**Kick-off: caged programmable quadcopter for teaching**

Schools and colleges want to teach autonomous flight indoors. Students write code, the craft flies it, and sooner or later it hits a wall. We need a caged educational quadcopter that survives this and can be repaired in class.

Volume is 300 a year. Aim for 600 euros per craft in parts and making, battery included, and at most 3,000 euros of tooling in total.

**Flight**
- Mass 760 g ready to fly, without payload.
- 15 minutes in hover on at most 265 W, from a 22.2 V battery, which the schools' chargers serve.
- Payload 200 g, carried underneath and changed by students.
- The frame must bear 16 N of thrust at each rotor.
- It must hold its place and height indoors, without satellite positioning.

**Fits**
- It is stored, battery fitted, in a crate 370 x 370 x 200 mm inside.
- It carries the course computer: an 85 x 56 mm board of 44 g with heat sink, M2.5 holes at 58 x 49 mm and a 40-pin header. The memory card must come out without dismantling.

**Knocks and handling**
- Dry rooms, 10 to 35 °C.
- With payload, it takes a bump into a wall or table leg at 1 m/s and a level drop from 0.3 m.
- A broken rotor support is changed with hand tools, without opening the electronics.
- Unplugging the battery may take a 40 N pull.

**Class use**
- Status must be visible from all sides, with a short text readout on the craft.
- The teacher can stop all rotors from the handset. If the radio link is lost, the craft lands by itself.

Processes and suppliers are open. If targets conflict, tell me which one you gave up and by how much.

The designer's answer:

**What a lesson does to the craft**

The bump and the drop size the frame. With payload I expect about 1.2 kg in the air. At 1 m/s that is 0.6 J into the guard. A level drop from 0.3 m brings 3.6 J, or 0.9 J per leg. Thrust is mild beside this.

**Mass against minutes**

The two flight targets conflict. I estimate the craft at 602 g without its pack, still to be weighed. A 760 g total leaves 158 g of battery, about 25 Wh. Hover would then take about 172 W, and with a fifth of the charge kept back the flight lasts 7 minutes.

I give up mass. A six-cell 3,000 mAh pack holds 22.2 x 3 = 67 Wh and weighs 420 g, so the craft weighs about 1,022 g. That still gives only 12 minutes with the reserve, and a larger pack would go further over the 265 W: do you accept 12?

**Propellers that fit the crate**

Larger propellers hover on less power. Six-inch ones with the same gaps to housing and guard would need a guard about 368 mm wide, which leaves only 1 mm a side in the crate. I take three-blade propellers 129 mm across, on axes 111 mm from the centre. The guard is then 328 mm square. The tips clear it by 13.5 mm at the corners and clear the housing by 12 mm.

Ideal hover power is 90 W for four such discs at 1,022 g. At an overall efficiency of about a third that becomes 268 W, 3 W over the limit.

**Pack on top, computer below**

The camera, the height sensor and the payload need the floor side. A pack there would block them or lengthen the legs. So the pack sits on a deck above the electronics and the computer hangs below the frame.

The pack stands on its 35 mm side. Laid flat, its corners would reach 7 mm over the propeller discs. Standing, it clears them in plan, and the craft is about 190 mm high.

**One guard round four rotors**

Four separate rings would need about 1,970 mm of rail per level. One common outline needs 1,140 mm, which saves some 20 g per level. Each level is made of four straight bars and four corner pieces, with 40 mm posts between the levels. Small pieces nest well on a sheet and are replaced singly. A one-piece ring would waste its middle.

The bars are 6.5 x 2 mm and span 152 mm between screws. Taken as hinged beams struck by a pole at mid-span, the upper and lower bar together bear 2 x 415 x 14.1 / 38 = 308 N. They bend 11 mm and take up 1.7 J before they break.

**Sheet that bends and returns**

The frame must store energy. Glass-epoxy at 415 MPa and 22 GPa stores 3.9 J/cm³. Aluminium 6061 stores about 0.55 before it stays bent. Carbon-epoxy is lighter and stiffer but costs several times as much, so the cost aim rules it out. Glass-epoxy doesn't shield the radio either.

Guard, centre plates and battery deck are 2 mm thick. Legs and lower decks are 1.6 mm.

**Arms, legs and the drop**

Each arm is a 5 mm plate, 12 mm wide where it leaves the centre plates at radius 50. I estimate 3.5 mm of give per 100 N at a foot, still to be tested. The drop then brings 226 N per foot. At the plates' edge that is 226 x 57 / 50 = 258 MPa of 415. The root screw's hole at radius 45 leaves only 8.8 mm of width, and there it could reach 226 x 62 / 36.7 = 382 MPa. How far the plates relieve this, and what they bear themselves, must be worked out before release.

The craft sinks 7.9 mm. Legs just long enough to keep the screw heads under the camera off the floor would leave a payload only 16.6 mm under its posts, so the legs are 25 mm longer than that. In the drop 16.6 + 25 - 7.9 = 33.7 mm remain: enough for one 30 mm deep, with 3.7 mm to spare should the arms give more than estimated. The computer deck's own sag, with the payload pulling about 148 N, comes off that and is still to be calculated. The height of 165 + 25 = 190 mm fits the crate. The arms are 5 mm thick, since 4 mm ones could reach 180 x 62 / 23.5 = 475 MPa at the root screw's hole.

Each leg ends in a straight shank 7.5 mm wide, with one spacer at its top and one at the foot, 25 mm apart. Over that length a plate buckles at about π² x 22,000 x 2.56 / 25² = 890 N, and the drop puts 113 N on it.

Two M3 screws hold each arm between the centre plates, and its forked root sits round a screw head of the electronics stack. The motor's peak torque of 0.2 N m puts only 0.2 / 0.0234 = 8.5 N on that fork.

Two leg plates slot over the motor pad from the sides, 10 mm apart. Their slots are 5.2 mm high. Plate as pressed can measure 5.3 mm, so the arms' stock is bought sanded to 5 ±0.1 mm.

**Rotors**

| Per rotor | Needed | Available |
|---|---|---|
| Thrust | 3.0 N in hover with payload | 3.0 x 0.2 / 0.042 = 14 N at peak torque (estimate) |
| Torque | 0.042 N m in hover with payload (estimate) | 0.08 rated, 0.2 peak |
| Current | 37 A at peak | 45 A controller channel |
| Arm stress at 16 N, at the root screw's hole | 16 x 66 / 36.7 = 29 MPa | 415 MPa |

The motors are bought 2306 outrunners of 1,750 rpm/V, each with two 4 x 8 x 3 ball bearings. The propellers sit directly on them. Four motors at peak draw 148 A for 10 s. The pack gives 180 A, and the XT90 plug bears that for 10 s.

**How the pieces are made**

All plates are drilled and routed, which needs no tooling. Inside corners that take a square edge get reliefs of 1.1 mm radius.

The housing has openings on every side. An injection mould with slides would break the 3,000 euro tooling limit, so it is printed from nylon powder. The battery pad is cut from 3 mm rubber sheet.

Two boards are our own and are reflowed. The flight controller sits on rubber grommets. The power board plugs onto the computer's header and has separate 5 V converters for the computer (4 A) and the lights (2 A).

**Sensing, showing and wiring**

A downward camera gives position and a laser rangefinder gives height. Status shows on a ring of 80 LEDs and a 0.96 inch display.

- Motor leads run along the arms to a three-pole plug each.
- The power board's feed has a 4 A fuse, potted under the speed controller. A slack loop leaves the controller free on its grommets, and then the pair is tied to the bottom plate.
- Each kind of signal lead has a plug of its own width.

**Building and mending**

Each arm gets its motor and leg aside. The first arm is laid between the centre plates and the others slide in. Stack and housing follow, then the lower cage as a finished unit, the lights, the guard's lower corners, the battery deck, the rest of the guard, the propellers and the pack.

To change an arm, unplug the pack and the arm's motor, take off the propeller and guard corner, and free the LED ring. Both arm screws are reached from above through the battery deck, outside the housing. The electronics stay shut.

**Check against the brief**

| Target | Verdict |
|---|---|
| 760 g | Missed by 262 g: about 1,022 g; do you accept that? |
| 15 minutes | Missed: 12 minutes with a fifth in reserve, about 9 with payload; 15 would empty the pack |
| 265 W, 22.2 V | Voltage met; power missed by 3 W at an estimated 268 W, to be tested |
| 200 g payload | Met in thrust, about 57 N against 12 N of weight; students screw it to four M2.5 threads under the computer; a payload deeper than 30 mm could touch the floor in a drop |
| 16 N per rotor | Met in the arm at 29 MPa of 415; joints to be tested |
| Indoor place and height | Sensors fitted; to be tested |
| Crate | Met: 328 x 328 x 190 mm in 370 x 370 x 200 mm |
| Course computer | Met: 85 x 56 mm, held at 58 x 49 mm and plugged in by its 40-pin header; the card slides 14 mm toward the nose, then comes out to the rear below the computer |
| 1 m/s bump | Bars have margin; corners and joints to be tested |
| 0.3 m drop | A payload 30 mm deep stays 3.7 mm off the floor by estimate, less the deck's sag; that and the arm's root to be worked out, then tested |
| 10 to 35 °C | To be tested |
| Rotor support change | Met: a 2 mm driver reaches both arm screws through 5 mm openings in the deck |
| 40 N on the plug | Estimated 72 MPa in the deck; to be tested |
| Status and text | Fitted; visibility to be tested |
| Stop and lost link | Provided through the flight controller; to be tested |
| 300 a year | Suits routing and printing |
| 600 euros, 3,000 of tooling | Not costed, which must be done before release; glass-epoxy sheet, small nested pieces and a printed housing serve it |

Three trade-offs remain. The pack has no protection chip, because it could stop all rotors in the air. At a low cell the checker sounds and the craft lands. A blown feed fuse means cutting away potting and soldering. The guard is soft: I estimate that it sags 5.6 mm if the craft is held up by one corner.

**An unfused pack**

The model that follows has no main fuse, and that holds up its release. A short could set the pack alight, so its red lead needs a fuse that carries 148 A for 10 s and opens only on a short, which stops the rotors anyway; its rating and its place on the lead have to be worked out. Weight costs about 4 W of hover per 10 g. The 7 g of longer legs, which bring the 3 W over the limit, and the weight of the fuse must be saved elsewhere.

design.py (build123d, millimetres) builds the pieces and their assembly, and ends with product, the parts list, where each made piece names the folder of its shop programs. Its other words: bodies: what moves as one, the first standing still; joins: how the copies of a body hold; joints: a tree, each at 0 in the pose drawn; cables: drawn only; order: each copy with the way it comes from, and how far; show: about six seconds of the product at work; carries: the load of its use; yearly: how many are made in a year; spec: the ratings, loads, sizes and flows of such a product; drives: what moves each axis; tools: tool points with their payload; balances: it walks, flies, swims or balances. Part 1 of 2:

FILE: design.py
"""Caged teaching quadcopter: four direct-drive rotors on an X frame of routed plates. The nose is toward -y."""

import math

from build123d import *


# Sheet and holes
LAMINATE = "FR4"
SHEET = 2  # guard, centre plates and battery deck
LIGHT_SHEET = 1.6
HOLE_M2, HOLE_M25, HOLE_M3 = 2.2, 2.7, 3.2
RELIEF_R = 1.1  # lets a square edge into a routed corner
FIT = 0.1  # play on each side of a tongue in its slot
LEAD_IN = 0.3  # tumbled edge that leads an arm between the plates and into its leg
PRESS = 0.03  # interference of a pressed shaft or a plug's contacts

# Rotors: diagonal, sense (1 is anticlockwise from above), angle of the first blade's tip
ROTORS = [(225, 1, 60), (135, -1, 38), (45, 1, 8), (315, -1, 16)]
ROTOR_R = 111

# Arms and centre plates
ARM_Z, ARM_T, ARM_W, NECK_W = 83, 5, 12, 10
ARM_BAND = 0.1  # the arms' plate is bought sanded to this, plus or minus, so that it enters the legs' slots
ARM_TIP = 147
ARM_ROOT, ROOT_W, FORK_W = 20, 10, 5.8  # the root forks round a stack screw's head
PAD_FROM, PAD_TO, PAD_W = 92, 129, 23
MOTOR_PCD, SHAFT_HOLE = 16, 6.5  # four M3 of a 22 or 23 mm motor
PAD_WINDOW, PAD_WINDOW_PITCH = (7.5, 7), 22  # lightening windows under the motor
STACK_PITCH = 30.5  # standard flight stack
STACK_R = STACK_PITCH / math.sqrt(2)
HANGER_R, ROOT_SCREW_R, TIP_SCREW_R = 38, 45, 143
DRIVER_HOLE = 5  # passes the shank of a 2 mm hexagon driver
EAR_R, EAR_W = 50, 16
PRESS_NUT_HOLE, CENTRE_HOLE = 4.2, 14
BOTTOM_Z, ARM_TOP = ARM_Z - SHEET, ARM_Z + ARM_T
TOP_Z = ARM_TOP + SHEET
WIRE_X = 26  # where signal leads pass the plates
TAIL_W, TAIL_END, TAIL_TIE_Y, TAIL_NECK = 14, 52, 47.5, 11  # the bottom plate's tail carries the receiver
FEED_TIE, LUG_W, TIE_SLOT = (10, -26.5), 11, (3.5, 2.2)  # a lug of the bottom plate holds the feed lead
RECEIVER, RECEIVER_Y = (11, 18, 3), 35
AERIAL_Y, AERIAL_L, AERIAL_D = 62, 60, 2.4  # half-wave dipole for 2.4 GHz

# Legs: places are (distance from the craft's centre, height); they leave room for a payload 30 mm deep in a drop
LEG_SCREWS = [(134, 95.5), (88, 95.5), (90, 76), (107, 31), (106.25, 6)]
LEG_TOP, LEG_IN, LEG_OUT = 99.5, 82, 139
RING_R, RING_T, RING_Z, RING_H, RING_LEDS = 82, 2.5, 70, 6.5, 80
TIE_W, TIE_T, LEG_HEX = 2.5, 1, 4.6

# Guard
GUARD, RAIL_W, POST_H, POST_X = 328, 6.5, 40, 76
POST_Y = (GUARD - RAIL_W) / 2
ARC_R = POST_Y - POST_X
POST_Z = ARM_Z + SHEET
GUARD_TOP = POST_Z + POST_H + 2 * SHEET
HEX_M3, POST_HEX, POST_D, POST_THREAD = 5.5, 5, 5, 9
POST_BORE = 2.5  # the round posts are tube, tapped at both ends

# Housing, display and battery deck
DECK_POST = (31.5, 12)
DECK_Z = ARM_Z + POST_H
DECK_TOP = DECK_Z + SHEET
HOUSE_X, HOUSE_Y, FACE_W, WALL, APRON = 33.5, 32.5, 32, 1.2, 1
HOUSE_R = (HOUSE_Y + FACE_W / 2) / math.sqrt(2)
SLEEVE_D, SLEEVE_BORE, COLLAR_H = 9, POST_D + 0.5, 5
NOTCH_W, NOTCH_Z = 12, 102
USB_OPENING = (13, 10)  # passes the largest Micro-B plug, 10.6 x 8.5
WINDOW_W, WINDOW_H, WINDOW_Z = 24, 13, 108
DISPLAY_Z, DISPLAY_PITCH, GLASS_T, DISPLAY_T = 106.5, (21.5, 23), 1.4, 1.2  # 0.96 inch module
BOSS_H = GLASS_T + 0.3  # keeps the wall off the glass
DISPLAY_Y = -HOUSE_Y + WALL + BOSS_H
DECK_WINDOW = (42, 19)  # lightens the deck under the pack
STRAP_W, STRAP_T, LAP_T, SLOT_W = 20, 1.5, 5.5, 3.5
MAIN_Y, MAIN_BODY, MAIN_SCREWS, MAIN_PINS = 42, (22, 10.6), 30, 11  # XT90 panel socket
MAIN_CUPS_Z, MAIN_PLUG_TOP = DECK_Z - 11, DECK_Z + 22

# Battery
PACK_L, PACK_W, PACK_H, PAD_T = 104, 35, 56, 3
PAD, PAD_TONGUE = (54, 32), (63, 16)
PACK_Z = DECK_TOP + PAD_T
CHECKER_X, CHECKER_Z, CHECKER_L, CHECKER_H, CHECKER_T = -23, 137, 33, 24, 9
DIGIT, DIGIT_PITCH, SEGMENT_W = (8, 4.4), 7.5, 0.9
BALANCE_PITCH, BALANCE_Z = 2.5, 152  # JST XH, seven ways

# Lower cage
HANGER_H, CAGE_POST_H = 12, 30
MID_TOP = BOTTOM_Z - HANGER_H
MID_Z = MID_TOP - LIGHT_SHEET
LOW_TOP = MID_Z - CAGE_POST_H
LOW_Z = LOW_TOP - LIGHT_SHEET
CAGE_SIDE, CAGE_NOSE = (32.5, -32.5), (16, -54)
CAGE_POSTS = [(s * x, y) for x, y in (CAGE_SIDE, CAGE_NOSE) for s in (-1, 1)]
PCB, POWER_T = 1.6, 1.2
SBC_L, SBC_W, SBC_FRONT, SBC_PITCH = 85, 56, -20, (49, 58)  # Raspberry Pi 4, its card slot toward the nose
POWER_SIZE, BOARD_POST_H, SBC_POST_H, SBC_HEX = (SBC_W, 65), 6, 11, 4.5  # the power board has the outline and height of a Raspberry Pi HAT
POWER_Y = SBC_FRONT + POWER_SIZE[1] / 2
POWER_TOP = MID_Z - BOARD_POST_H
POWER_Z = POWER_TOP - POWER_T
SBC_TOP = POWER_Z - SBC_POST_H
STUD_L, STUD_POST_THREAD = 6, 4.6
PAYLOAD_Z = SBC_TOP - PCB - BOARD_POST_H
HEADER_X, PIN_PITCH, HEADER_BASE = -SBC_PITCH[0] / 2, 2.54, 2.5  # 40-pin header
PROCESSOR_AT, PROCESSOR_H = (-4.5, SBC_FRONT + 29.25), 2.4
CSI_X, CSI_Y = SBC_W / 2 - 11.5, SBC_FRONT + 46.5  # the computer's camera socket
CARD, CARD_OUT, CARD_DROP = (11, 15, 0.8), 2.5, 0.3  # microSD
CAMERA_Y, CAMERA_PITCH, CAMERA_POST_H, CAMERA_T, LENS_D = -53, (21, 12.5), 12, 1.2, 13
CAMERA_Z = LOW_TOP + CAMERA_POST_H
RIBBON_W, RIBBON_T, RIBBON_Z, RIBBON_NOSE = 16, 0.3, 64, -68.5
RIBBON_MID = SBC_TOP + 8  # between the computer and the power board
RIBBON_LOW = CAMERA_Z + CAMERA_T + 1.2
RANGER_Y, RANGER_PITCH = -32.5, 19

# Boards
FC_SIZE, ESC_SIZE, GROMMET_HOLE, GROMMET_D = 37.5, 44, 4, 6
FREE_LIP, GROMMET_LIP = 2, 1.7  # the locknuts squeeze the lips by 15%
GROMMET_H = PCB + 2 * GROMMET_LIP
NUT_M3_H, STACK_SPACER_H = 2.4, 5
ESC_Z = TOP_Z + NUT_M3_H + GROMMET_LIP
FC_Z = ESC_Z + GROMMET_H + STACK_SPACER_H
CAPACITOR_Y, CAPACITOR_PITCH = 25, 5
FUSE_AT, FUSE_ANGLE, FUSE_L, FUSE_D = (1.5, -11.2), 230, 9, 3.2  # under the speed controller, on its pack-voltage pad
MAIN_D, FEED_D = 4.2, 2.3  # 12 and 18 AWG in silicone
RETURN_PAD = (3, 3.4)  # where the feed's black core is soldered: along the fuse, and to its left
POTTING_L, POTTING_RIM, POTTING_T = 13, 0.8, 3.5
FEED_Y, DISPLAY_LEAD_Y, LINK_Y, RING_Y = -18, -3, 8, 21  # sockets along the power board's +x edge, from its middle
FEED_BODY, FEED_PINS, FEED_DEPTH, FEED_GRIP = (10, 5.2), 5, 9, 7  # XT30
PH_PITCH, PH_DEPTH, PH_HEIGHT = 2, 7.6, 4.8  # JST PH
SH_PITCH, SH_DEPTH, SH_HEIGHT, PLUG_GRIP = 1, 4.3, 2.9, 1.5  # JST SH
LINK_WAYS, SIGNAL_WAYS, RADIO_WAYS, STACK_WAYS = 3, 4, 5, 8  # each kind of signal lead has a plug of its own width
FC_ESC_X, FC_RADIO_X, FC_SIDE_Y, FC_MOUTH = 4, -6.6, 4.5, FC_SIZE / 2 - 0.5  # sockets of the flight controller
POWER_MOUTH, SH_INSET = POWER_SIZE[0] / 2, 0.8
FEED_ROW = POWER_MOUTH - 13.1  # the XT30's pins
FEED_WIRE_Z, RING_WIRE_Z, POWER_WIRE_Z = (POWER_TOP + height / 2 for height in (FEED_BODY[1], PH_HEIGHT, SH_HEIGHT))
FC_WIRE_Z, ESC_WIRE_Z, RANGER_WIRE_Z = (z + PCB + SH_HEIGHT / 2 for z in (FC_Z, ESC_Z, LOW_TOP))
DISPLAY_SOCKET = (DISPLAY_Y + DISPLAY_T + SH_HEIGHT / 2, DISPLAY_Z - 13.5)  # y and z of its mouth
RANGER_SOCKET = RANGER_Y + 5.5

# Motor, size 2306; heights from its foot
BELL_D, BELL_Z, SEAT_Z, SHAFT_D, SHAFT_TOP = 28.5, 5.5, 19.5, 4, 33.5
STATOR_D, STATOR_H, STATOR_Z, TEETH, POLES, AIR_GAP = 23, 6, 7.5, 12, 14, 0.3
BASE_H, TUBE_D, BEARING_D, BEARING_W = 3.5, 10, 8, 3
BEARING_Z = (2, STATOR_Z + STATOR_H - BEARING_W)
COLLAR = (9, 1)  # the shaft's shoulder under the propeller
PROP_D, HUB_D, HUB_H = 129, 13.5, 7
# Blade sections: radius, chord, pitch angle, how far the middle leads, its height over the seat, thickness
BLADE = [(5, 8, 35, 0, 3.5, 2.2), (10, 10, 33, 0.3, 3.5, 1.7), (17, 14, 30, 0.8, 3.5, 1.3), (25, 16.5, 27, 1.2, 3.6, 1.1), (34, 17, 25, 1.2, 4, 1), (44, 15, 22, 0.8, 4.5, 0.9),
         (53, 12, 19, 0, 4.8, 0.8), (60, 8, 17, -1.2, 4.9, 0.7), (PROP_D / 2, 2.5, 16, -3, 4.7, 0.5)]
PLUG_R, PLUG_Z, PLUG_TILT, LEAD_PITCH = 54, 92.7, 8, 3.5  # MR30

UP = (Align.CENTER, Align.CENTER, Align.MIN)
DOWN = (Align.CENTER, Align.CENTER, Align.MAX)
BEHIND = (Align.CENTER, Align.MIN, Align.CENTER)
DIAGONALS = [rotor[0] for rotor in ROTORS]


def polar(r, angle, across=0):
    """The point r along the ray at that angle, and across to its left."""
    c, s = math.cos(math.radians(angle)), math.sin(math.radians(angle))
    return (r * c - across * s, r * s + across * c)


def four(x, y, centre_y=0):
    return [(i * x, centre_y + j * y) for j in (-1, 1) for i in (-1, 1)]


def rounded(corners):
    """An outline through corners (x, y, radius)."""
    with BuildSketch() as outline:
        Polygon(*[corner[:2] for corner in corners], align=None)
        for x, y, radius in corners:
            if radius:
                fillet(outline.vertices().sort_by_distance((x, y, 0))[0], radius)
    return outline.sketch


def about_x(half):
    return half + [(x, -y, r) for x, y, r in reversed(half) if y]


def about_y(half):
    return half + [(-x, y, r) for x, y, r in reversed(half) if x]


def reliefs(corners):
    """Centres of the reliefs at corners (x, y, way in x, way in y); the ways point out of the material."""
    step = 0.6 * RELIEF_R
    return [(x + i * step, y + j * step) for x, y, i, j in corners]


def ear(angle):
    return [(*polar(EAR_R, angle, side * EAR_W / 2), 6) for side in (-1, 1)]


def on_diagonals(r):
    return [polar(r, angle) for angle in DIAGONALS]


MOTOR_HOLES = on_diagonals(MOTOR_PCD / 2)
STACK_HOLES = on_diagonals(STACK_R)
CAMERA_HOLES = four(CAMERA_PITCH[0] / 2, CAMERA_PITCH[1] / 2, CAMERA_Y)
POWER_HOLES = four(SBC_PITCH[0] / 2, SBC_PITCH[1] / 2)
SBC_HOLES = four(SBC_PITCH[0] / 2, SBC_PITCH[1] / 2, POWER_Y)
DISPLAY_HOLES = four(DISPLAY_PITCH[0] / 2, DISPLAY_PITCH[1] / 2, DISPLAY_Z)
RANGER_HOLES = [(s * RANGER_PITCH / 2, RANGER_Y) for s in (-1, 1)]
MAIN_HOLES = [(s * MAIN_SCREWS / 2, MAIN_Y) for s in (-1, 1)]
WAIST = EAR_W / math.sqrt(2)


# Routed plates


def make_arm():
    neck, start, end = NECK_W / 2, PAD_FROM + FIT, PAD_TO - FIT
    half = [(ARM_TIP, neck, 2.5), (end, neck, 0), (end, 8.5, 1), (ROTOR_R + 10, 8.5, 3), (ROTOR_R + 6, PAD_W / 2, 4), (ROTOR_R - 6, PAD_W / 2, 4), (ROTOR_R - 10, 8.5, 3),
            (start, 8.5, 1), (start, neck, 0), (72, neck, 40), (60, ARM_W / 2, 40), (HANGER_R - 4, ARM_W / 2, 20), (ARM_ROOT, ROOT_W / 2, 1)]
    with BuildPart() as arm:
        with BuildSketch() as outline:
            add(rounded(about_x(half)))
            with Locations(*reliefs([(x, s * neck, way, s) for x, way in ((start, -1), (end, 1)) for s in (-1, 1)])):
                Circle(RELIEF_R, mode=Mode.SUBTRACT)
            SlotCenterPoint((ARM_ROOT, 0), (STACK_R, 0), FORK_W, mode=Mode.SUBTRACT)
            fillet([outline.vertices().sort_by_distance((ARM_ROOT, s * FORK_W / 2, 0))[0] for s in (-1, 1)], 0.8)  # lead-in of the fork
            with Locations(*[(r, 0) for r in (HANGER_R, ROOT_SCREW_R, TIP_SCREW_R)], *[(ROTOR_R + x, y) for x, y in MOTOR_HOLES]):
                Circle(HOLE_M3 / 2, mode=Mode.SUBTRACT)
            with Locations((ROTOR_R, 0)):
                Circle(SHAFT_HOLE / 2, mode=Mode.SUBTRACT)
                with GridLocations(PAD_WINDOW_PITCH, 0, 2, 1):
                    RectangleRounded(*PAD_WINDOW, 2.5, mode=Mode.SUBTRACT)
        extrude(amount=ARM_T)
        chamfer(arm.faces().sort_by(Axis.Z)[-1].outer_wire().edges(), LEAD_IN)
    return arm.part


def make_leg_plate():
    slot_top = ARM_TOP + 2 * FIT
    belly = [(102.5, 0, 3), (110, 0, 3), (110, 25, 12), (LEG_OUT, 54, 80)]
    outer_ear = [(LEG_OUT, LEG_TOP, 4.5), (129.5, LEG_TOP, 4), (129.5, 93.5, 1.2), (125, 93.5, 1.5), (125, slot_top, 0.5)]
    slot = [(PAD_TO, slot_top, 0), (PAD_TO, ARM_Z, 0), (ROTOR_R + 12, ARM_Z, 1.5), (ROTOR_R + 9.5, 80, 1.5), (ROTOR_R - 9.5, 80, 1.5), (ROTOR_R - 12, ARM_Z, 1.5), (PAD_FROM, ARM_Z, 0), (PAD_FROM, slot_top, 0)]
    inner_ear = [(97, slot_top, 0.5), (97, 91.5, 1), (94, 91.5, 1.2), (94, LEG_TOP, 3), (LEG_IN, LEG_TOP, 3), (LEG_IN, 84, 2)]
    hook = [(73.5, 82.5, 7), (73.5, 66.5, 5), (83, 66.5, 1.5), (83, RING_Z, 1.5), (76.5, RING_Z, 2), (76.5, 80, 3.5), (84, 80, 3.5)]
    shin = [(96, 54, 100), (102.5, 25, 20)]
    window = [(97.5, 72.5, 2.5), (105, 56, 40), (108.5, 38.5, 2.5), (124.5, 54, 30), (126.5, 72.5, 2.5)]
    with BuildPart() as plate:
        with BuildSketch():
            add(rounded(belly + outer_ear + slot + inner_ear + hook + shin))
            add(rounded(window), mode=Mode.SUBTRACT)
            with Locations(*reliefs([(x, z, i, j) for x, i in ((PAD_FROM, 1), (PAD_TO, -1)) for z, j in ((ARM_Z, 1), (slot_top, -1))])):
                Circle(RELIEF_R, mode=Mode.SUBTRACT)
            with Locations(*LEG_SCREWS):
                Circle(HOLE_M3 / 2, mode=Mode.SUBTRACT)
        extrude(amount=LIGHT_SHEET)
    return plate.part


def make_guard_bar():
    with BuildPart() as bar:
        with BuildSketch():
            SlotCenterToCenter(2 * POST_X, RAIL_W)
            with GridLocations(2 * POST_X, 0, 2, 1):
                Circle(HOLE_M3 / 2, mode=Mode.SUBTRACT)
        extrude(amount=SHEET)
    return bar.part


def arc_band():
    """A quarter of the guard about its own centre, lying across +x, with round ends."""
    with BuildSketch() as band:
        SlotArc(Edge.make_circle(ARC_R, start_angle=-45, end_angle=45), RAIL_W)
    return band.sketch


ARC_CENTRE = POST_X * math.sqrt(2)
ARC_ENDS = [polar(ARC_R, angle) for angle in (-45, 45)]


def make_guard_arc():
    with BuildPart() as arc:
        with BuildSketch():
            add(arc_band())
            with Locations(*ARC_ENDS):
                Circle(HOLE_M3 / 2, mode=Mode.SUBTRACT)
        extrude(amount=SHEET)
    return arc.part


def make_guard_corner():
    apex = (TIP_SCREW_R - ARC_CENTRE, 0)
    with BuildPart() as corner:
        with BuildSketch() as outline:
            add(arc_band())
            for x, y in ARC_ENDS:
                SlotCenterPoint(((apex[0] + x) / 2, y / 2), (x, y), RAIL_W)
            opening = outline.faces()[0].inner_wires()[0]
            tips = opening.vertices().sort_by(Axis.Y)
            fillet([tips[0], tips[-1]], 1.2)
            fillet(outline.vertices().sort_by_distance((apex[0] + RAIL_W / 2, 0, 0))[0], 18)
            with Locations(apex, *ARC_ENDS):
                Circle(HOLE_M3 / 2, mode=Mode.SUBTRACT)
        extrude(amount=SHEET)
    return corner.part


def make_top_plate():  # the middle is solid, to carry the arms' moments
    with BuildPart() as plate:
        with BuildSketch():
            add(rounded([corner for angle in sorted(DIAGONALS) for corner in (*ear(angle), (*polar(WAIST, angle + 45), 16))]))
            with Locations(*STACK_HOLES, *on_diagonals(HANGER_R), *on_diagonals(ROOT_SCREW_R)):
                Circle(HOLE_M3 / 2, mode=Mode.SUBTRACT)
        extrude(amount=SHEET)
    return plate.part


def make_bottom_plate():
    wing = DECK_POST[0] + SLEEVE_D / 2
    quarter = [(HOUSE_X - 1, 0, 12), (wing + 0.5, DECK_POST[1] + 1, 6), (31, 31 - WAIST, 2), *ear(45)]
    tail = [(TAIL_W / 2, WAIST + TAIL_W / 2, 5), (TAIL_W / 2, TAIL_END, 2)]
    half = [(0, -WAIST, 16), *[(x, -y, r) for x, y, r in reversed(quarter[1:])], *quarter, *tail]
    (tie_x, tie_y), lug_x = FEED_TIE, FEED_TIE[0] - LUG_W / 2
    with BuildPart() as plate:
        with BuildSketch() as outline:
            add(rounded(about_y(half)))
            with Locations((lug_x, tie_y - FEED_D)):  # lug for the feed lead's tie
                RectangleRounded(2 * LUG_W, 2 * LUG_W, 2, align=(Align.MIN, Align.MIN))
            fillet([outline.vertices().sort_by_distance(root)[0] for root in ((lug_x, -18, 0), (17, tie_y - FEED_D, 0))], 2)
            with Locations((tie_x, tie_y + FEED_D + TIE_SLOT[1] / 2)):
                RectangleRounded(*TIE_SLOT, 1, mode=Mode.SUBTRACT)
            Circle(CENTRE_HOLE / 2, mode=Mode.SUBTRACT)
            with GridLocations(2 * (WIRE_X - 2), 0, 2, 1):  # cable ways
                RectangleRounded(10, 14, 3, mode=Mode.SUBTRACT)
            with Locations(*[(s * (TAIL_NECK / 2 + 2), TAIL_TIE_Y) for s in (-1, 1)]):  # notches for the aerial's tie
                RectangleRounded(4, TIE_W + 2.3, RELIEF_R, mode=Mode.SUBTRACT)
            with Locations(*on_diagonals(HANGER_R), *four(*DECK_POST)):
                Circle(HOLE_M3 / 2, mode=Mode.SUBTRACT)
            with Locations(*on_diagonals(ROOT_SCREW_R)):
                Circle(PRESS_NUT_HOLE / 2, mode=Mode.SUBTRACT)
            with Locations(*STACK_HOLES):  # a driver reaches the stack screws
                Circle(2, mode=Mode.SUBTRACT)
        extrude(amount=SHEET)
    return plate.part


def make_battery_deck():
    notch = [(*polar(ROOT_SCREW_R + along, 45, across), r) for along, across, r in ((5, -2.5, 1.5), (-3, -2.5, 2.4), (-3, 2.5, 2.4), (5, 2.5, 1.5))]  # a driver reaches the root screws
    lobes = [(36.5, 10, 5), (35.5, 21, 6), (41, 29, 3.5), *notch, (24, 44, 3.5)]
    front = [(13, -HOUSE_Y - 1, 10), *[(x, -y, r) for x, y, r in reversed(lobes)]]
    tab = [(MAIN_SCREWS / 2 + 1, MAIN_Y + 9, 5)]  # carries the main socket
    with BuildPart() as deck:
        with BuildSketch():
            add(rounded(about_y(front + [(HOUSE_X - 2, 0, 8)] + lobes + tab)))
            with GridLocations(0, PACK_W + SLOT_W, 1, 2):  # for 20 mm webbing
                RectangleRounded(STRAP_W + 3, SLOT_W, 1.2, mode=Mode.SUBTRACT)
            RectangleRounded(*DECK_WINDOW, 7, mode=Mode.SUBTRACT)
            with Locations((0, -27)):  # vent over the stack
                SlotOverall(34, 5, mode=Mode.SUBTRACT)
            with Locations(*on_diagonals(HANGER_R)):  # a driver reaches the hanger screws
                Circle(DRIVER_HOLE / 2, mode=Mode.SUBTRACT)
            with Locations((0, MAIN_Y)):
                RectangleRounded(MAIN_BODY[0] + 0.4, MAIN_BODY[1] + 0.4, 1.2, mode=Mode.SUBTRACT)
            with Locations(*MAIN_HOLES):
                Circle(HOLE_M25 / 2, mode=Mode.SUBTRACT)
            with Locations(*four(*DECK_POST)):
                Circle(HOLE_M3 / 2, mode=Mode.SUBTRACT)
        extrude(amount=SHEET)
    return deck.part


def make_computer_deck():
    nose = [(CAGE_NOSE[0] + 3, CAGE_NOSE[1] - 4.5, 4), (29, -43, 8), (CAGE_SIDE[0] + 7, CAGE_SIDE[1], 4.5)]
    front, rear = (POWER_Y + s * SBC_PITCH[1] / 2 + 4 for s in (-1, 1))  # just aft of the posts' holes
    side = [(30, -22, 6), (28.5, front, 4), (22.5, front + 5, 6), (22.5, 15, 6), (32, 23, 5), (28.5, rear, 4), (20, rear, 3.5), (17, 30, 6)]  # leaves the plugs below it free
    with BuildPart() as deck:
        with BuildSketch():
            add(rounded(about_y(nose + side)))
            with Locations((0, 3.5)):  # lets the heat of the boards out
                RectangleRounded(33, 41, 7, mode=Mode.SUBTRACT)
            with Locations((0, -36)):  # cable way
                RectangleRounded(38, 27, 7, mode=Mode.SUBTRACT)
            with Locations(*on_diagonals(HANGER_R), *CAGE_POSTS):
                Circle(HOLE_M3 / 2, mode=Mode.SUBTRACT)
            with Locations(*SBC_HOLES):
                Circle(HOLE_M25 / 2, mode=Mode.SUBTRACT)
        extrude(amount=LIGHT_SHEET)
    return deck.part


def make_camera_deck():
    half = [(14, -66, 3), (20.5, -55, 5), (23, -42, 12), (CAGE_SIDE[0] + 4.5, CAGE_SIDE[1] - 3, 4), (CAGE_SIDE[0] + 3.5, CAGE_SIDE[1] + 5.5, 4), (16, -27, 15), (8, -23, 10)]
    with BuildPart() as deck:
        with BuildSketch():
            add(rounded(about_y(half)))
            with Locations((0, CAMERA_Y)):
                Circle(LENS_D / 2 + 1, mode=Mode.SUBTRACT)
            with Locations((0, RANGER_Y)):
                RectangleRounded(9, 7, 2, mode=Mode.SUBTRACT)
            with Locations(*[(s * 17, -40) for s in (-1, 1)]):  # lightening holes
                Circle(3.5, mode=Mode.SUBTRACT)
            with Locations(*CAGE_POSTS):
                Circle(HOLE_M3 / 2, mode=Mode.SUBTRACT)
            with Locations(*CAMERA_HOLES, *RANGER_HOLES):
                Circle(HOLE_M2 / 2, mode=Mode.SUBTRACT)
        extrude(amount=LIGHT_SHEET)
    return deck.part


# Housing, pad and boards


def octagon(inset):
    cut = 2 * HOUSE_R / math.sqrt(2) - inset * math.sqrt(2)
    x, y = HOUSE_X - inset, HOUSE_Y - inset
    return rounded(about_y([(cut - y, -y, 3 - inset), (x, x - cut, 0), (x, cut - x, 0), (cut - y, y, 3 - inset)]))


def make_housing():
    foot = ARM_Z - APRON
    inner_face = Plane.XZ.offset(HOUSE_Y - WALL)
    with BuildPart() as housing:
        with BuildSketch(Plane.XY.offset(foot)) as plan:
            add(octagon(0))
            with Locations(*four(*DECK_POST)):
                Circle(SLEEVE_D / 2)
            fillet([corner for corner in plan.vertices() if abs(math.dist((abs(corner.X), abs(corner.Y)), DECK_POST) - SLEEVE_D / 2) < 0.01 and abs(corner.X) < HOUSE_X + 0.01], 2.5)
            add(octagon(WALL), mode=Mode.SUBTRACT)
            with Locations(*four(*DECK_POST)):
                Circle(SLEEVE_D / 2)
                Circle(SLEEVE_BORE / 2, mode=Mode.SUBTRACT)
        extrude(amount=DECK_Z - foot)
        with Locations((0, 0, foot)):  # the sides stand on the bottom plate, the aprons reach past its edge
            Box(3 * HOUSE_X, 50, APRON, align=UP, mode=Mode.SUBTRACT)
        chamfer([edge for edge in housing.edges().filter_by(GeomType.CIRCLE).filter_by_position(Axis.Z, ARM_Z, ARM_Z) if abs(edge.radius - SLEEVE_BORE / 2) < 0.01], 0.5)  # lead-in for the posts
        with BuildSketch(Plane.XY.offset(ARM_Z + COLLAR_H)):  # between two collars the sleeves are open inward
            add(octagon(WALL))
            with Locations(*four(*DECK_POST)):
                Circle(SLEEVE_D / 2 - WALL)
        extrude(amount=POST_H - 2 * COLLAR_H, mode=Mode.SUBTRACT)
        for angle in DIAGONALS:  # ways for the arms and the motor leads
            with BuildSketch(Plane.YZ.rotated((0, 0, angle)).offset(HOUSE_R - 4)):
                with Locations((0, foot)):
                    Rectangle(EAR_W + 0.6, 2 * (TOP_Z + 0.5 - foot))
                    RectangleRounded(NOTCH_W, 2 * (NOTCH_Z - foot), 3)
            extrude(amount=8, mode=Mode.SUBTRACT)
        with BuildSketch(inner_face):  # the display's bosses
            with Locations(*DISPLAY_HOLES):
                Circle(2.2)
        extrude(amount=-BOSS_H)
        with BuildSketch(inner_face):
            with Locations((0, WINDOW_Z)):
                Rectangle(WINDOW_W, WINDOW_H)
            with Locations(*DISPLAY_HOLES):
                Circle(HOLE_M2 / 2 + 0.1)
        extrude(amount=3, both=True, mode=Mode.SUBTRACT)
        with BuildSketch(Plane.YZ.rotated((0, 0, DIAGONALS[0])).offset(HOUSE_R)):  # pair of slots in a corner face
            with Locations((0.5, 113.5), (8.5, 113.5)):
                SlotOverall(3.5, 2, rotation=90)
        extrude(amount=2, both=True, mode=Mode.SUBTRACT)
        with BuildSketch(Plane.YZ.offset(HOUSE_X)):  # small hole in the side
            with Locations((-5, 111)):
                Circle(1)
        extrude(amount=2, both=True, mode=Mode.SUBTRACT)
        with BuildSketch(Plane.YZ.offset(-HOUSE_X)):  # opening for a USB plug
            with Locations((0, FC_Z + PCB + 1.3)):
                RectangleRounded(*USB_OPENING, 2)
        extrude(amount=2, both=True, mode=Mode.SUBTRACT)
        with BuildSketch(Plane.XZ.offset(-HOUSE_Y)):  # way for the main leads and the tail
            with Locations((0, foot)):
                RectangleRounded(24, 2 * (NOTCH_Z + 2 - foot), 3)
        extrude(amount=2, both=True, mode=Mode.SUBTRACT)
    return housing.part


def make_battery_pad():  # its tongues bear the pack between the deck screws, and keep it off their heads
    (x, y), (tip, half) = (size / 2 for size in PAD), (size / 2 for size in PAD_TONGUE)
    with BuildPart() as pad:
        with BuildSketch():
            add(rounded(about_y(about_x([(x, -y, 4), (x, -half, 1.5), (tip, -half, 2.5)]))))
            RectangleRounded(PAD[0] - 4, PAD[1] - 11, 8, mode=Mode.SUBTRACT)
        extrude(amount=PAD_T)
    return pad.part


def make_flight_controller():
    with BuildPart() as board:
        with BuildSketch():
            RectangleRounded(FC_SIZE, FC_SIZE, (FC_SIZE - STACK_PITCH) / 2)
            with Locations(*STACK_HOLES):
                Circle(GROMMET_HOLE / 2, mode=Mode.SUBTRACT)
        extrude(amount=PCB)
    return board.part


def make_power_board():
    with BuildPart() as board:
        with BuildSketch():
            RectangleRounded(*POWER_SIZE, (POWER_SIZE[0] - SBC_PITCH[0]) / 2)
            with Locations(*POWER_HOLES):
                Circle(HOLE_M25 / 2, mode=Mode.SUBTRACT)
            with Locations((FEED_ROW, FEED_Y)):
                with GridLocations(0, FEED_PINS, 1, 2):
                    Circle(0.95, mode=Mode.SUBTRACT)
        extrude(amount=POWER_T)
    return board.part


# The bought motor and its propeller


def make_motor_base():
    with BuildPart() as base:
        with BuildSketch():
            Circle(7.5)
            with PolarLocations(MOTOR_PCD / 2 - 2, 4, 45):
                SlotCenterToCenter(6, 6.5)
            with Locations((-9, 0)):  # lead-out
                Rectangle(10, 6)
        extrude(amount=BASE_H)
        Cylinder(TUBE_D / 2, STATOR_Z + STATOR_H, align=UP)
        Cylinder(3.2, SEAT_Z, align=UP, mode=Mode.SUBTRACT)
        Cylinder(BEARING_D / 2, BEARING_Z[0] + BEARING_W, align=UP, mode=Mode.SUBTRACT)
        with Locations((0, 0, BEARING_Z[1])):
            Cylinder(BEARING_D / 2, BEARING_W, align=UP, mode=Mode.SUBTRACT)
        with Locations(*MOTOR_HOLES):
            Cylinder(1.5, BASE_H, align=UP, mode=Mode.SUBTRACT)
    return base.part


def make_motor_stator():
    with BuildPart() as stator:
        with BuildSketch(Plane.XY.offset(STATOR_Z)):
            Circle(STATOR_D / 2)
            Circle(STATOR_D / 2 - 0.9, mode=Mode.SUBTRACT)
            with PolarLocations(STATOR_D / 2, TEETH, 180 / TEETH):
                Rectangle(3, 1.4, mode=Mode.SUBTRACT)
            with PolarLocations(8.5, TEETH):
                Rectangle(5, 1.6)
            Circle(6.5)
            Circle(TUBE_D / 2, mode=Mode.SUBTRACT)
        extrude(amount=STATOR_H)
    return stator.part


def make_motor_winding():
    with BuildPart() as winding:
        with PolarLocations(6.7, TEETH) as teeth:
            faces = [Plane(place * Plane.YZ.location) for place in teeth.locations]
        with BuildSketch(*faces):
            with Locations((0, STATOR_Z + STATOR_H / 2)):
                RectangleRounded(3.4, STATOR_H + 3, 1.2)
                Rectangle(1.6, STATOR_H, mode=Mode.SUBTRACT)
        extrude(amount=3.6)
        with BuildSketch(Plane.XY.offset(STATOR_Z - 1.8)):  # the crossovers between coils
            Circle(8)
            Circle(7, mode=Mode.SUBTRACT)
        extrude(amount=1)
    return winding.part


def make_motor_bearing():  # 4 x 8 x 3
    with BuildPart() as bearing:
        Cylinder(BEARING_D / 2, BEARING_W, align=UP)
        Hole(SHAFT_D / 2 + 0.02)
        for z in (0, BEARING_W):
            with BuildSketch(Plane.XY.offset(z)):
                Circle(3.4)
                Circle(2.6, mode=Mode.SUBTRACT)
            extrude(amount=0.2, both=True, mode=Mode.SUBTRACT)
    return bearing.part


def make_motor_bell():
    rim, bore = BELL_D / 2, STATOR_D / 2 + AIR_GAP + 1.5
    with BuildPart() as bell:
        with BuildSketch(Plane.XZ) as section:
            Polygon((bore, BELL_Z), (rim - 0.3, BELL_Z), (rim, BELL_Z + 0.3), (rim, 15), (rim - 1, 17.3), (HUB_D / 2, SEAT_Z), (COLLAR[0] / 2, SEAT_Z), (COLLAR[0] / 2, SEAT_Z - COLLAR[1]),
                    ((SHAFT_D - PRESS) / 2, SEAT_Z - COLLAR[1]), ((SHAFT_D - PRESS) / 2, 14), (4.5, 14), (5, 17.8),
                    (bore - 1, 16), (bore, 14.5), align=None)
            for corner, radius in (((rim, 15, 0), 6), ((rim - 1, 17.3, 0), 1.5)):  # blends of the shoulder
                fillet(section.vertices().sort_by_distance(corner)[0], radius)
        revolve(axis=Axis.Z)
        with BuildSketch(Plane.XY.offset(15.5)):  # cooling windows between six spokes
            with PolarLocations(0, 6):
                add(rounded(about_x([(12.6, 0, 6), (11.6, 5, 1), (7, 2.4, 1)])))
        extrude(amount=5, mode=Mode.SUBTRACT)
        with BuildSketch(Plane.XY.offset(STATOR_Z - 0.5)):  # magnets
            Circle(bore + 0.2)
            Circle(STATOR_D / 2 + AIR_GAP, mode=Mode.SUBTRACT)
            with PolarLocations(bore - 1, POLES):
                Rectangle(3, 1, mode=Mode.SUBTRACT)
        extrude(amount=STATOR_H + 1)
    return bell.part


def make_motor_shaft():
    with BuildPart() as shaft:
        with BuildSketch(Plane.XZ):
            Polygon((0, 0.6), (2.6, 0.6), (2.6, BEARING_Z[0] - 0.1), (SHAFT_D / 2, BEARING_Z[0] - 0.1), (SHAFT_D / 2, SEAT_Z - COLLAR[1]), (COLLAR[0] / 2, SEAT_Z - COLLAR[1]), (COLLAR[0] / 2, SEAT_Z),
                    (2.5, SEAT_Z), (2.5, SHAFT_TOP - 0.5), (2, SHAFT_TOP),
                    (1, SHAFT_TOP), (1, 6), (0, 6), align=None)
        revolve(axis=Axis.Z)
    return shaft.part


def blade_section(radius, chord, pitch, lead, height, thick, sense):
    """A cambered aerofoil across the blade; its leading edge is the high one."""
    def point(along, lift):
        y, z = polar(chord * along, pitch, lift + 0.04 * chord * (1 - 4 * along * along))
        return (radius, sense * (lead + y), height + z - 0.03 * chord)

    shape = [(0.42, 0.33), (0.2, 0.5), (-0.15, 0.4)]
    with BuildLine() as foil:
        for side in (1, -1):
            Spline(point(0.5, 0), *[point(along, side * share * thick) for along, share in shape], point(-0.5, side * 0.12))
        Line(point(-0.5, 0.12), point(-0.5, -0.12))
    return Face(foil.wires()[0])


def propeller(sense):
    with BuildPart() as blade:
        loft([blade_section(*row, sense) for row in BLADE])
    with BuildPart() as prop:
        Cylinder(HUB_D / 2, HUB_H, align=UP)
        chamfer(prop.edges().filter_by(GeomType.CIRCLE), 0.3)
        with PolarLocations(0, 3):
            add(blade.part)
        Hole(2.55)  # for an M5 shaft
    return prop.part


def make_propeller_ccw():
    return propeller(1)


def make_propeller_cw():
    return propeller(-1)


def make_propeller_nut():
    with BuildPart() as nut:
        with BuildSketch():
            RegularPolygon(4, 6, major_radius=False)
        extrude(amount=5.5)
        with BuildSketch(Plane.XZ):
            Polygon((0, 0), (5.9, 0), (5.9, 0.9), (3.9, 1.9), (3.9, 6.3), (3.2, 7), (0, 7), align=None)
        revolve(axis=Axis.Z)
        Hole(2.5)
    return nut.part


# Bought electrics


def socket_sizes(ways, pitch):
    """Width, depth, height and wall of a side-entry JST PH or SH socket."""
    return ((ways + 1) * pitch, PH_DEPTH, PH_HEIGHT, 0.6) if pitch == PH_PITCH else ((ways + 2) * pitch, SH_DEPTH, SH_HEIGHT, 0.4)


def lead_socket(ways, pitch):  # its mouth faces -y
    width, depth, height, wall = socket_sizes(ways, pitch)
    with BuildPart() as socket:
        Box(width, depth, height, align=BEHIND)
        Box(width - 2 * wall, 0.6 * depth, height - 2 * wall, align=BEHIND, mode=Mode.SUBTRACT)
    return socket.part


def lead_plug(ways, pitch):
    width, depth, height, wall = socket_sizes(ways, pitch)
    with BuildPart() as plug:
        with Locations((0, -PLUG_GRIP, 0)):
            Box(width - wall, PLUG_GRIP, height - wall, align=BEHIND)
        Box(width - 2 * wall + PRESS, 0.55 * depth, height - 2 * wall, align=BEHIND)
        with BuildSketch(Plane.XZ.offset(PLUG_GRIP)):
            with GridLocations(pitch, 0, ways, 1):
                Rectangle(0.85 * pitch, pitch)
        extrude(amount=-PLUG_GRIP / 2, mode=Mode.SUBTRACT)
    return plug.part


def make_motor_socket():
    with BuildPart() as socket:
        with BuildSketch(Plane.YZ):
            RectangleRounded(12, 5.2, 2.2)
        extrude(amount=11)
        fillet(socket.faces().sort_by(Axis.X)[0].edges(), 1)
        with BuildSketch(Plane.YZ.offset(11)):
            with GridLocations(LEAD_PITCH, 0, 3, 1):
                Circle(1)
        extrude(amount=-5, mode=Mode.SUBTRACT)
    return socket.part


def make_motor_plug():
    with BuildPart() as plug:
        with BuildSketch(Plane.YZ.offset(11)):
            RectangleRounded(12.4, 5.6, 2.2)
        extrude(amount=8.5)
        chamfer(plug.faces().sort_by(Axis.X)[-1].edges(), 0.8)
        with Locations((19.5, 0, 0)):  # the sheath's end is parted between the leads
            with GridLocations(0, LEAD_PITCH, 1, 2):
                Box(5, 0.8, 6, mode=Mode.SUBTRACT)
        with BuildSketch(Plane.YZ.offset(11)):
            with GridLocations(LEAD_PITCH, 0, 3, 1):
                Circle(1)
        extrude(amount=-4.5)
    return plug.part


def make_speed_controller():
    with BuildPart() as esc:
        with BuildSketch():
            RectangleRounded(ESC_SIZE, ESC_SIZE, 4)
            with Locations((0, ESC_SIZE / 2)):
                RectangleRounded(20, 11, 1)
            with Locations(*STACK_HOLES):
                Circle(GROMMET_HOLE / 2, mode=Mode.SUBTRACT)
            with Locations((0, CAPACITOR_Y)):
                with GridLocations(CAPACITOR_PITCH, 0, 2, 1):
                    Circle(0.45, mode=Mode.SUBTRACT)
        extrude(amount=PCB)
        with Locations((0, 0, PCB / 2)):
            with GridLocations(30, 0, 2, 1):  # 24 transistors, on both sides
                with GridLocations(6.5, 6.5, 2, 3):
                    Box(5.5, 5.5, PCB + 2)
            with GridLocations(10, 12, 2, 2):  # four controllers over their gate drivers
                Box(5, 5, PCB + 1.8)
        with Locations((0, 0, PCB)):
            with GridLocations(0, 3, 1, 7):  # filter capacitors
                Box(3.2, 1.6, 1.4, align=UP)
    return esc.part


def make_grommet():
    with BuildPart() as grommet:
        with BuildSketch(Plane.XZ):
            Polygon((1.5, -FREE_LIP), (GROMMET_D / 2, -FREE_LIP), (GROMMET_D / 2, 0), (GROMMET_HOLE / 2, 0), (GROMMET_HOLE / 2, PCB), (GROMMET_D / 2, PCB),
                    (GROMMET_D / 2, PCB + FREE_LIP), (1.5, PCB + FREE_LIP), align=None)
        revolve(axis=Axis.Z)
    return grommet.part


def make_capacitor():
    with BuildPart() as capacitor:
        Cylinder(5, 16, align=UP)
        fillet(capacitor.edges().filter_by(GeomType.CIRCLE), 0.8)
        with Locations((0, 0, -PCB - 1)):
            with GridLocations(CAPACITOR_PITCH, 0, 2, 1):
                Cylinder(0.4, PCB + 1, align=UP)
    return capacitor.part


def make_feed_fuse():  # an axial fuse in a shrink sleeve
    with BuildPart() as fuse:
        with BuildSketch(Plane.YZ):
            Circle(FUSE_D / 2)
        extrude(amount=FUSE_L)
        fillet(fuse.edges().filter_by(GeomType.CIRCLE), 0.8)
        with Locations((1, 0, 0)):  # its soldered end
            Box(2, 1.6, FUSE_D / 2, align=UP)
    return fuse.part


def make_fuse_potting():  # beds the fuse, its joints and the ends of both cores on the speed controller's underside
    across = Plane(origin=(*FUSE_AT, 0), x_dir=(*polar(1, FUSE_ANGLE + 90), 0), z_dir=(*polar(1, FUSE_ANGLE), 0))
    right, left = FUSE_D / 2 + POTTING_RIM, RETURN_PAD[1] + FEED_D / 2 + POTTING_RIM
    beds = [(0, FUSE_L, 0, FUSE_D, FUSE_D), (FUSE_L, POTTING_L, 0, FUSE_D, FEED_D), (RETURN_PAD[0], POTTING_L, RETURN_PAD[1], FEED_D, FEED_D)]  # fuse, red core, black core
    with BuildPart() as potting:
        with BuildSketch():
            with Locations(Location(FUSE_AT, FUSE_ANGLE) * Pos(-POTTING_RIM, -right)):
                RectangleRounded(POTTING_RIM + POTTING_L, right + left, 1, align=(Align.MIN, Align.MIN))
            Rectangle(ESC_SIZE, ESC_SIZE, mode=Mode.INTERSECT)
        extrude(amount=-POTTING_T)
        for start, end, aside, depth, d in beds:
            with BuildSketch(across.offset(start)):
                with Locations((aside, -depth / 2)):
                    Circle(d / 2 + 0.02)
            extrude(amount=end - start, mode=Mode.SUBTRACT)
        with BuildSketch(across):  # the fuse's soldered end
            Rectangle(FUSE_D / 2, FUSE_D)
        extrude(amount=2, mode=Mode.SUBTRACT)
    return potting.part


def make_feed_tie():  # through the lug's slot, round its edge and the two cores under it
    with BuildSketch() as opening:
        add(rounded(about_y([(FEED_D, SHEET, 0), (FEED_D, -FEED_D, 1)])))
    with BuildPart() as tie:
        with BuildSketch(Plane.YZ):
            add(opening.sketch)
            offset(amount=TIE_T)
            add(opening.sketch, mode=Mode.SUBTRACT)
        extrude(amount=TIE_W / 2, both=True)
        with Locations((0, 0, SHEET + 2.3)):
            Box(4.5, 4, 3.5)
    return tie.part


def make_receiver():  # in a shrink sleeve
    with BuildPart() as receiver:
        Box(*RECEIVER, align=UP)
        fillet(receiver.edges().filter_by(Axis.Y), 0.8)
    return receiver.part


def make_aerial():
    with BuildPart() as aerial:
        with BuildSketch(Plane.XZ):
            Circle(AERIAL_D / 2)
        extrude(amount=AERIAL_Y - RECEIVER_Y - RECEIVER[1] / 2)
        with BuildSketch(Plane.YZ):
            Circle(0.9)
        extrude(amount=AERIAL_L / 2, both=True)
        Box(7, 5, 3.4)
    return aerial.part


def make_aerial_tie():  # round the tail and the aerial's stem
    neck, top = TAIL_NECK / 2, SHEET + AERIAL_D
    with BuildSketch() as opening:
        Polygon((-neck, 0), (neck, 0), (neck, SHEET), (0.5, top), (-0.5, top), (-neck, SHEET), align=None)
    with BuildPart() as tie:
        with BuildSketch(Plane.XZ):
            add(opening.sketch)
            offset(amount=TIE_T)
            add(opening.sketch, mode=Mode.SUBTRACT)
        extrude(amount=TIE_W / 2, both=True)
        with Locations((0, 0, -2.3)):
            Box(4, 4.5, 3.5)
    return tie.part


def make_display_board():
    with BuildPart() as board:
        with BuildSketch():
            with Locations((0, DISPLAY_Z)):
                RectangleRounded(26, 27.5, 1)
            with Locations(*DISPLAY_HOLES):
                Circle(HOLE_M2 / 2, mode=Mode.SUBTRACT)
        extrude(amount=-DISPLAY_T)
    return board.part


def make_display_glass():
    with BuildPart() as glass:
        with Locations((0, DISPLAY_Z)):
            Box(25.5, 18, GLASS_T, align=UP)
    return glass.part


def make_led_ring():
    with BuildPart() as ring:
        with BuildSketch(Plane.YZ):
            with Locations((RING_R - RING_T / 2, RING_H / 2)):
                RectangleRounded(RING_T, RING_H, 0.6)
        revolve(axis=Axis.Z)
        with Locations((0, 0, RING_H / 2)):
            with PolarLocations(RING_R - 0.1, RING_LEDS, 180 / RING_LEDS):
                Cone(1.9, 0.9, 0.4, rotation=(0, 90, 90), align=UP)
    return ring.part


def make_ring_tie():  # round the LED strip and the nearest spacer, between the leg plates
    (x, z), back, corner = LEG_SCREWS[2], RING_R - RING_T, LEG_HEX / math.sqrt(3)
    round_spacer = [(x + dx, z + dz) for dx, dz in (polar(corner, angle) for angle in (-60, 0, 60, 120))]
    with BuildSketch() as opening:
        Polygon((back, RING_Z + RING_H), (back, RING_Z), (RING_R, RING_Z), *round_spacer, align=None)
    with BuildPart() as tie:
        with BuildSketch(Plane.XZ):
            add(opening.sketch)
            offset(amount=TIE_T)
            add(opening.sketch, mode=Mode.SUBTRACT)
        extrude(amount=TIE_W / 2, both=True)
        with Locations((x + corner + 2.3, 0, z)):
            Box(3.5, 4.5, 4)
    return tie.part


HEADER_PINS = [(HEADER_X + i * PIN_PITCH / 2, POWER_Y + (k - 9.5) * PIN_PITCH) for k in range(20) for i in (-1, 1)]


def make_computer():
    with BuildPart() as board:
        with BuildSketch():
            with Locations((0, SBC_FRONT + SBC_L / 2)):
                RectangleRounded(SBC_W, SBC_L, 3)
            with Locations(*SBC_HOLES):
                Circle(HOLE_M25 / 2, mode=Mode.SUBTRACT)
        extrude(amount=-PCB)
        with Locations((HEADER_X, POWER_Y)):
            Box(2 * PIN_PITCH, 20 * PIN_PITCH, HEADER_BASE, align=UP)
        with Locations(*HEADER_PINS):
            Cylinder(0.4, 8.5, align=UP)
        with Locations((CSI_X, CSI_Y), (0, SBC_FRONT + 4)):  # camera socket, and the display socket, which stays free
            Box(RIBBON_W + 5, 3.5, 5.5, align=UP)
            with Locations((0, 0, 1.5)):
                Box(RIBBON_W, RIBBON_T - PRESS, 4, align=UP, mode=Mode.SUBTRACT)
        with Locations(PROCESSOR_AT):
            Box(15, 15, PROCESSOR_H, align=UP)
        with Locations((PROCESSOR_AT[0], SBC_FRONT + 45)):  # memory
            Box(15, 10, 1, align=UP)
        for y, width, height, out in ((11.2, 9, 3.2, 1.3), (26, 7, 3, 1.5), (39.5, 7, 3, 1.5), (54, 7, 6, 2.5)):  # USB-C, two video sockets and the sound socket
            with Locations((SBC_W / 2 + out, SBC_FRONT + y)):
                Box(7.5, width, height, align=(Align.MAX, Align.CENTER, Align.MIN))
        with Locations((0, SBC_FRONT + 7.5, -PCB)):  # card holder
            Box(CARD[0] + 1, 11.5, 1.4, align=DOWN)
        with Locations((0, SBC_FRONT - CARD_OUT + CARD[1] / 2, -PCB - CARD_DROP)):
            Box(CARD[0] - PRESS, *CARD[1:], align=DOWN, mode=Mode.SUBTRACT)
    return board.part


def make_computer_ports():  # four USB and one network socket
    with BuildPart() as ports:
        Box(SBC_W - 6, 14, 0.5, align=(Align.CENTER, Align.MAX, Align.MIN))
        for x, width, height, mouths in ((19, 13, 15.5, (4, 12)), (1, 13, 15.5, (4, 12)), (-17.75, 16, 13.5, (7,))):
            with Locations((x, -6)):
                Box(width, 17, height, align=UP)
            with Locations(*[(x, 0, z) for z in mouths]):
                Box(12, 16, 5 if len(mouths) > 1 else 9, mode=Mode.SUBTRACT)
    return ports.part

def make_heat_sink():
    with BuildPart() as sink:
        Box(14, 14, 1.2, align=UP)
        with GridLocations(0, 2.2, 1, 7):
            Box(14, 0.8, 6, align=UP)
    return sink.part


def make_memory_card():
    with BuildPart() as card:
        with BuildSketch():
            RectangleRounded(*CARD[:2], 0.8)
        extrude(amount=-CARD[2])
    return card.part


def make_header_socket():  # under the power board, whose four posts let it meet the header in one way only
    with BuildPart() as socket:
        with Locations((HEADER_X, POWER_Y, HEADER_BASE)):
            Box(2 * PIN_PITCH, 20 * PIN_PITCH, SBC_POST_H - HEADER_BASE, align=UP)
        with Locations(*HEADER_PINS):
            Cylinder(0.4 - PRESS / 2, 9, align=UP, mode=Mode.SUBTRACT)
    return socket.part


def make_camera():
    with BuildPart() as camera:
        with BuildSketch():
            with Locations((0, CAMERA_Y - 3.5)):
                RectangleRounded(25, 24, 1.5)
            with Locations(*CAMERA_HOLES):
                Circle(HOLE_M2 / 2, mode=Mode.SUBTRACT)
        extrude(amount=CAMERA_T)
        with Locations((0, CAMERA_Y)):
            Box(14, 14, 6, align=DOWN)
            Cylinder(LENS_D / 2, CAMERA_POST_H + 1, align=DOWN)
            with Locations((0, 0, -CAMERA_POST_H - 1)):  # front of the lens
                Cone(5, 3, 1.5, align=UP, mode=Mode.SUBTRACT)
        with Locations((0, RIBBON_NOSE + 0.5, CAMERA_T)):  # ribbon socket
            Box(RIBBON_W + 4, 5, 2.5, align=(Align.CENTER, Align.MIN, Align.MIN))
        with Locations((0, RIBBON_NOSE, RIBBON_LOW - CAMERA_Z)):
            Box(RIBBON_W, 8, RIBBON_T - PRESS, mode=Mode.SUBTRACT)
    return camera.part


def make_camera_lamp():
    with BuildPart() as lamp:
        Cylinder(1.5, 5, align=DOWN)
        fillet(lamp.edges().sort_by(Axis.Z)[0], 1.4)
    return lamp.part


def make_camera_ribbon():  # it twists a little to run askew from the computer's socket to the middle
    def side(off):
        return [(CSI_Y + off, SBC_TOP + 1.5, 0), (CSI_Y + off, RIBBON_MID + off, 2.4 + off), (SBC_FRONT - 6, RIBBON_MID + off, 15 - off), (CAMERA_Y + 5, RIBBON_Z + off, 15 + off),
                (RIBBON_NOSE - 5.5 - off, RIBBON_Z + off, 6 + off), (RIBBON_NOSE - 5.5 - off, RIBBON_LOW - off, 5 + off), (RIBBON_NOSE + 4, RIBBON_LOW - off, 0)]

    def edge(off):
        return [(CSI_X + off, CSI_Y + 1), (CSI_X + off, CSI_Y - 3), (off, RIBBON_NOSE + 5), (off, RIBBON_NOSE - 7)]

    with BuildPart() as ribbon:
        with BuildSketch(Plane.YZ):
            add(rounded(side(RIBBON_T / 2) + side(-RIBBON_T / 2)[::-1]))
        extrude(amount=SBC_W / 2, both=True)
        with BuildSketch():
            Polygon(*edge(-RIBBON_W / 2), *edge(RIBBON_W / 2)[::-1], align=None)
        extrude(amount=MID_Z, mode=Mode.INTERSECT)
    return ribbon.part


def make_rangefinder():
    with BuildPart() as ranger:
        with BuildSketch():
            RectangleRounded(RANGER_PITCH + 5, 11, 1.5)
            with GridLocations(RANGER_PITCH, 0, 2, 1):
                Circle(HOLE_M2 / 2, mode=Mode.SUBTRACT)
        extrude(amount=PCB)
        Box(5, 2.5, 1.5, align=DOWN)
    return ranger.part


def make_battery():
    with BuildPart() as pack:
        with BuildSketch(Plane.XZ):
            end = PACK_L / 2
            add(rounded([(end, 0, 0), (end, PACK_H, 0), (-end + 1, PACK_H, 0), (-end - 3, PACK_H / 2, 30), (-end + 1, 0, 0)]))
        extrude(amount=PACK_W / 2, both=True)
        fillet([edge for edge in pack.edges() if abs(edge.center().Y) > 1 or abs(edge.center().Z - PACK_H / 2) > 20], 2)
        with BuildSketch(Plane.YZ.offset(end)):  # opening of the shrink wrap
            with Locations((0, PACK_H / 2)):
                SlotOverall(42, 21, rotation=90)
        extrude(amount=-0.5, mode=Mode.SUBTRACT)
        with Locations(*[(end - 7, s * (PACK_W / 2 + 19.4), PACK_H * k / 6) for s in (-1, 1) for k in range(1, 6)]):  # the wrap draws in between the six cells
            Torus(16, 4, mode=Mode.SUBTRACT)
        with Locations(*[(x, s * (PACK_W / 2 + 92.2), z) for s in (-1, 1) for x, z in ((-end + 9, 39), (-end + 6, 15))]):  # and is creased over the leads
            Torus(90, 3, rotation=(0, 90, 0), mode=Mode.SUBTRACT)
    return pack.part


def balance_pins():
    return [(-PACK_W / 2 - 4, BALANCE_Z + (k - 3) * BALANCE_PITCH) for k in range(7)]


def make_voltage_checker():
    back = Plane.XZ.offset(PACK_W / 2)
    with BuildPart() as checker:
        with BuildSketch(back):
            with Locations((CHECKER_X + CHECKER_L / 2, CHECKER_Z + CHECKER_H / 2)):
                RectangleRounded(CHECKER_L, CHECKER_H, 1)
        extrude(amount=CHECKER_T - 3)
        with BuildSketch(back):  # two buzzers
            with Locations((CHECKER_X + CHECKER_L - 7, CHECKER_Z + CHECKER_H / 2)):
                with GridLocations(0, 12.2, 1, 2):
                    Circle(5.8)
        extrude(amount=CHECKER_T)
        with BuildSketch(Plane.YZ.offset(CHECKER_X)):
            with Locations(*balance_pins()):
                Circle(0.4)
        extrude(amount=-6)
    return checker.part


def make_checker_display():
    with BuildPart() as digits:
        with BuildSketch(Plane.XZ.offset(PACK_W / 2 + CHECKER_T - 3)):
            with Locations((CHECKER_X + 10, CHECKER_Z + CHECKER_H / 2)):
                Rectangle(15, CHECKER_H - 1)
        extrude(amount=3)
        with BuildSketch(Plane.XZ.offset(PACK_W / 2 + CHECKER_T)):  # windows of three seven-segment digits, which lie on their side
            with Locations((CHECKER_X + 8, CHECKER_Z + CHECKER_H / 2)):
                with GridLocations(0, DIGIT_PITCH, 1, 3):
                    with GridLocations(DIGIT[0] / 2, 0, 3, 1):
                        Rectangle(SEGMENT_W, DIGIT[1] - 1.2)
                    with GridLocations(DIGIT[0] / 2, DIGIT[1], 2, 2):
                        Rectangle(DIGIT[0] / 2 - 0.8, SEGMENT_W)
        extrude(amount=-0.6, mode=Mode.SUBTRACT)
    return digits.part


def make_balance_plug():
    with BuildPart() as plug:
        with BuildSketch(Plane.YZ.offset(CHECKER_X)):
            with Locations(balance_pins()[3]):
                Rectangle(5.5, 7.5 * BALANCE_PITCH)
        extrude(amount=-10)
        with BuildSketch(Plane.YZ.offset(CHECKER_X)):
            with Locations(*balance_pins()):
                Circle(0.4 - PRESS / 2)
        extrude(amount=-6.5, mode=Mode.SUBTRACT)
        with Locations(*[(CHECKER_X - 5, y - 2.75, z) for y, z in balance_pins()]):  # windows of the contacts
            Box(3, 1.2, 1.2, mode=Mode.SUBTRACT)
    return plug.part


def make_strap():
    side, top, out, t = PACK_W / 2, PACK_Z + PACK_H, PACK_W / 2 + CHECKER_T, STRAP_T
    low, high = CHECKER_Z + 0.5, CHECKER_Z + CHECKER_H - 0.5
    inner = [(side, DECK_Z, 0), (side, top, 2), (-side - 0.4, top, 2), (-out, high, 0), (-out, low, 0), (-side, DECK_TOP, 0), (-side, DECK_Z, 0)]
    lap = [(side + t, top - 20, 0), (side + 2 * t, top - 20, 0), (side + 2 * t, top + LAP_T, 7), (-side - 2, top + LAP_T, 6), (-out - 2 * t, high + 0.5, 8), (-out - 2 * t, low + 12, 0), (-out - t, low + 12, 0)]
    outer = [(side + t, DECK_Z - t, t), *lap, (-out - t, low - 0.5, 2), (-side - t, DECK_TOP - 0.5, 0), (-side - t, DECK_Z - t, t)]
    with BuildPart() as strap:
        with BuildSketch(Plane.YZ):
            add(rounded(outer))
            add(rounded(inner), mode=Mode.SUBTRACT)
        extrude(amount=STRAP_W / 2, both=True)
    return strap.part


def keyed(body, wall):
    """The nose of an XT plug that lies a wall inside its body; the corners at the minus pole are cut off."""
    x, y = (size / 2 - wall for size in body)
    return rounded(about_x([(x, y, 0.5), (-x + 0.6 * y, y, 0), (-x, 0.4 * y, 0)]))


def make_main_socket():  # its flange lies under the deck, so the deck lifts off it
    with BuildPart() as socket:
        with BuildSketch():
            SlotOverall(MAIN_SCREWS + 6, MAIN_BODY[1] + 1.4)
            with GridLocations(MAIN_SCREWS, 0, 2, 1):
                Circle(1.25, mode=Mode.SUBTRACT)
        extrude(amount=-4)
        with BuildSketch():
            RectangleRounded(*MAIN_BODY, 1.5)
        extrude(amount=8, both=True)
        with BuildSketch(Plane.XY.offset(8)):
            add(keyed(MAIN_BODY, 1))
        extrude(amount=-10.5, mode=Mode.SUBTRACT)
        with Locations((0, 0, -8)):  # solder cups in their sleeves
            with GridLocations(MAIN_PINS, 0, 2, 1):
                Cylinder(3, DECK_Z - 8 - MAIN_CUPS_Z, align=DOWN)
    return socket.part


def make_main_plug():
    with BuildPart() as plug:
        with BuildSketch(Plane.XY.offset(8)):
            RectangleRounded(*MAIN_BODY, 1.5)
        extrude(amount=MAIN_PLUG_TOP - DECK_Z - 8)
        with BuildSketch(Plane.XY.offset(8)):
            add(keyed(MAIN_BODY, 1 - PRESS / 2))
        extrude(amount=-10)
    return plug.part


def make_feed_socket():  # its mouth faces -y
    with BuildPart() as socket:
        Box(FEED_BODY[0], FEED_DEPTH, FEED_BODY[1], align=BEHIND)
        with BuildSketch(Plane.XZ):
            add(keyed(FEED_BODY, 0.7))
        extrude(amount=-6, mode=Mode.SUBTRACT)
    return socket.part


def make_feed_plug():
    with BuildPart() as plug:
        with BuildSketch(Plane.XZ):
            RectangleRounded(*FEED_BODY, 1)
        extrude(amount=FEED_GRIP)
        with BuildSketch(Plane.XZ):
            add(keyed(FEED_BODY, 0.7 - PRESS / 2))
        extrude(amount=-5.5)
    return plug.part


# Fasteners


def standoff(thread, length, across, depth=None, hexagon=True):
    with BuildPart() as post:
        with BuildSketch():
            if hexagon:
                RegularPolygon(across / 2, 6, major_radius=False, rotation=30)
            else:
                Circle(across / 2)
        extrude(amount=length)
        Cylinder(thread / 2, depth or length, align=UP, mode=Mode.SUBTRACT)
        if depth:
            with Locations((0, 0, length)):
                Cylinder(thread / 2, depth, align=DOWN, mode=Mode.SUBTRACT)
            Hole(POST_BORE / 2)
    return post.part


def make_stud_post():  # M2.5, male and female
    with BuildPart() as post:
        with BuildSketch():
            RegularPolygon(SBC_HEX / 2, 6, major_radius=False, rotation=30)
        extrude(amount=BOARD_POST_H)
        Cylinder(1.25, STUD_L, align=DOWN)
        chamfer(post.edges().sort_by(Axis.Z)[0], 0.3)
        with Locations((0, 0, BOARD_POST_H)):
            Cylinder(1.25, STUD_POST_THREAD, align=DOWN, mode=Mode.SUBTRACT)
    return post.part
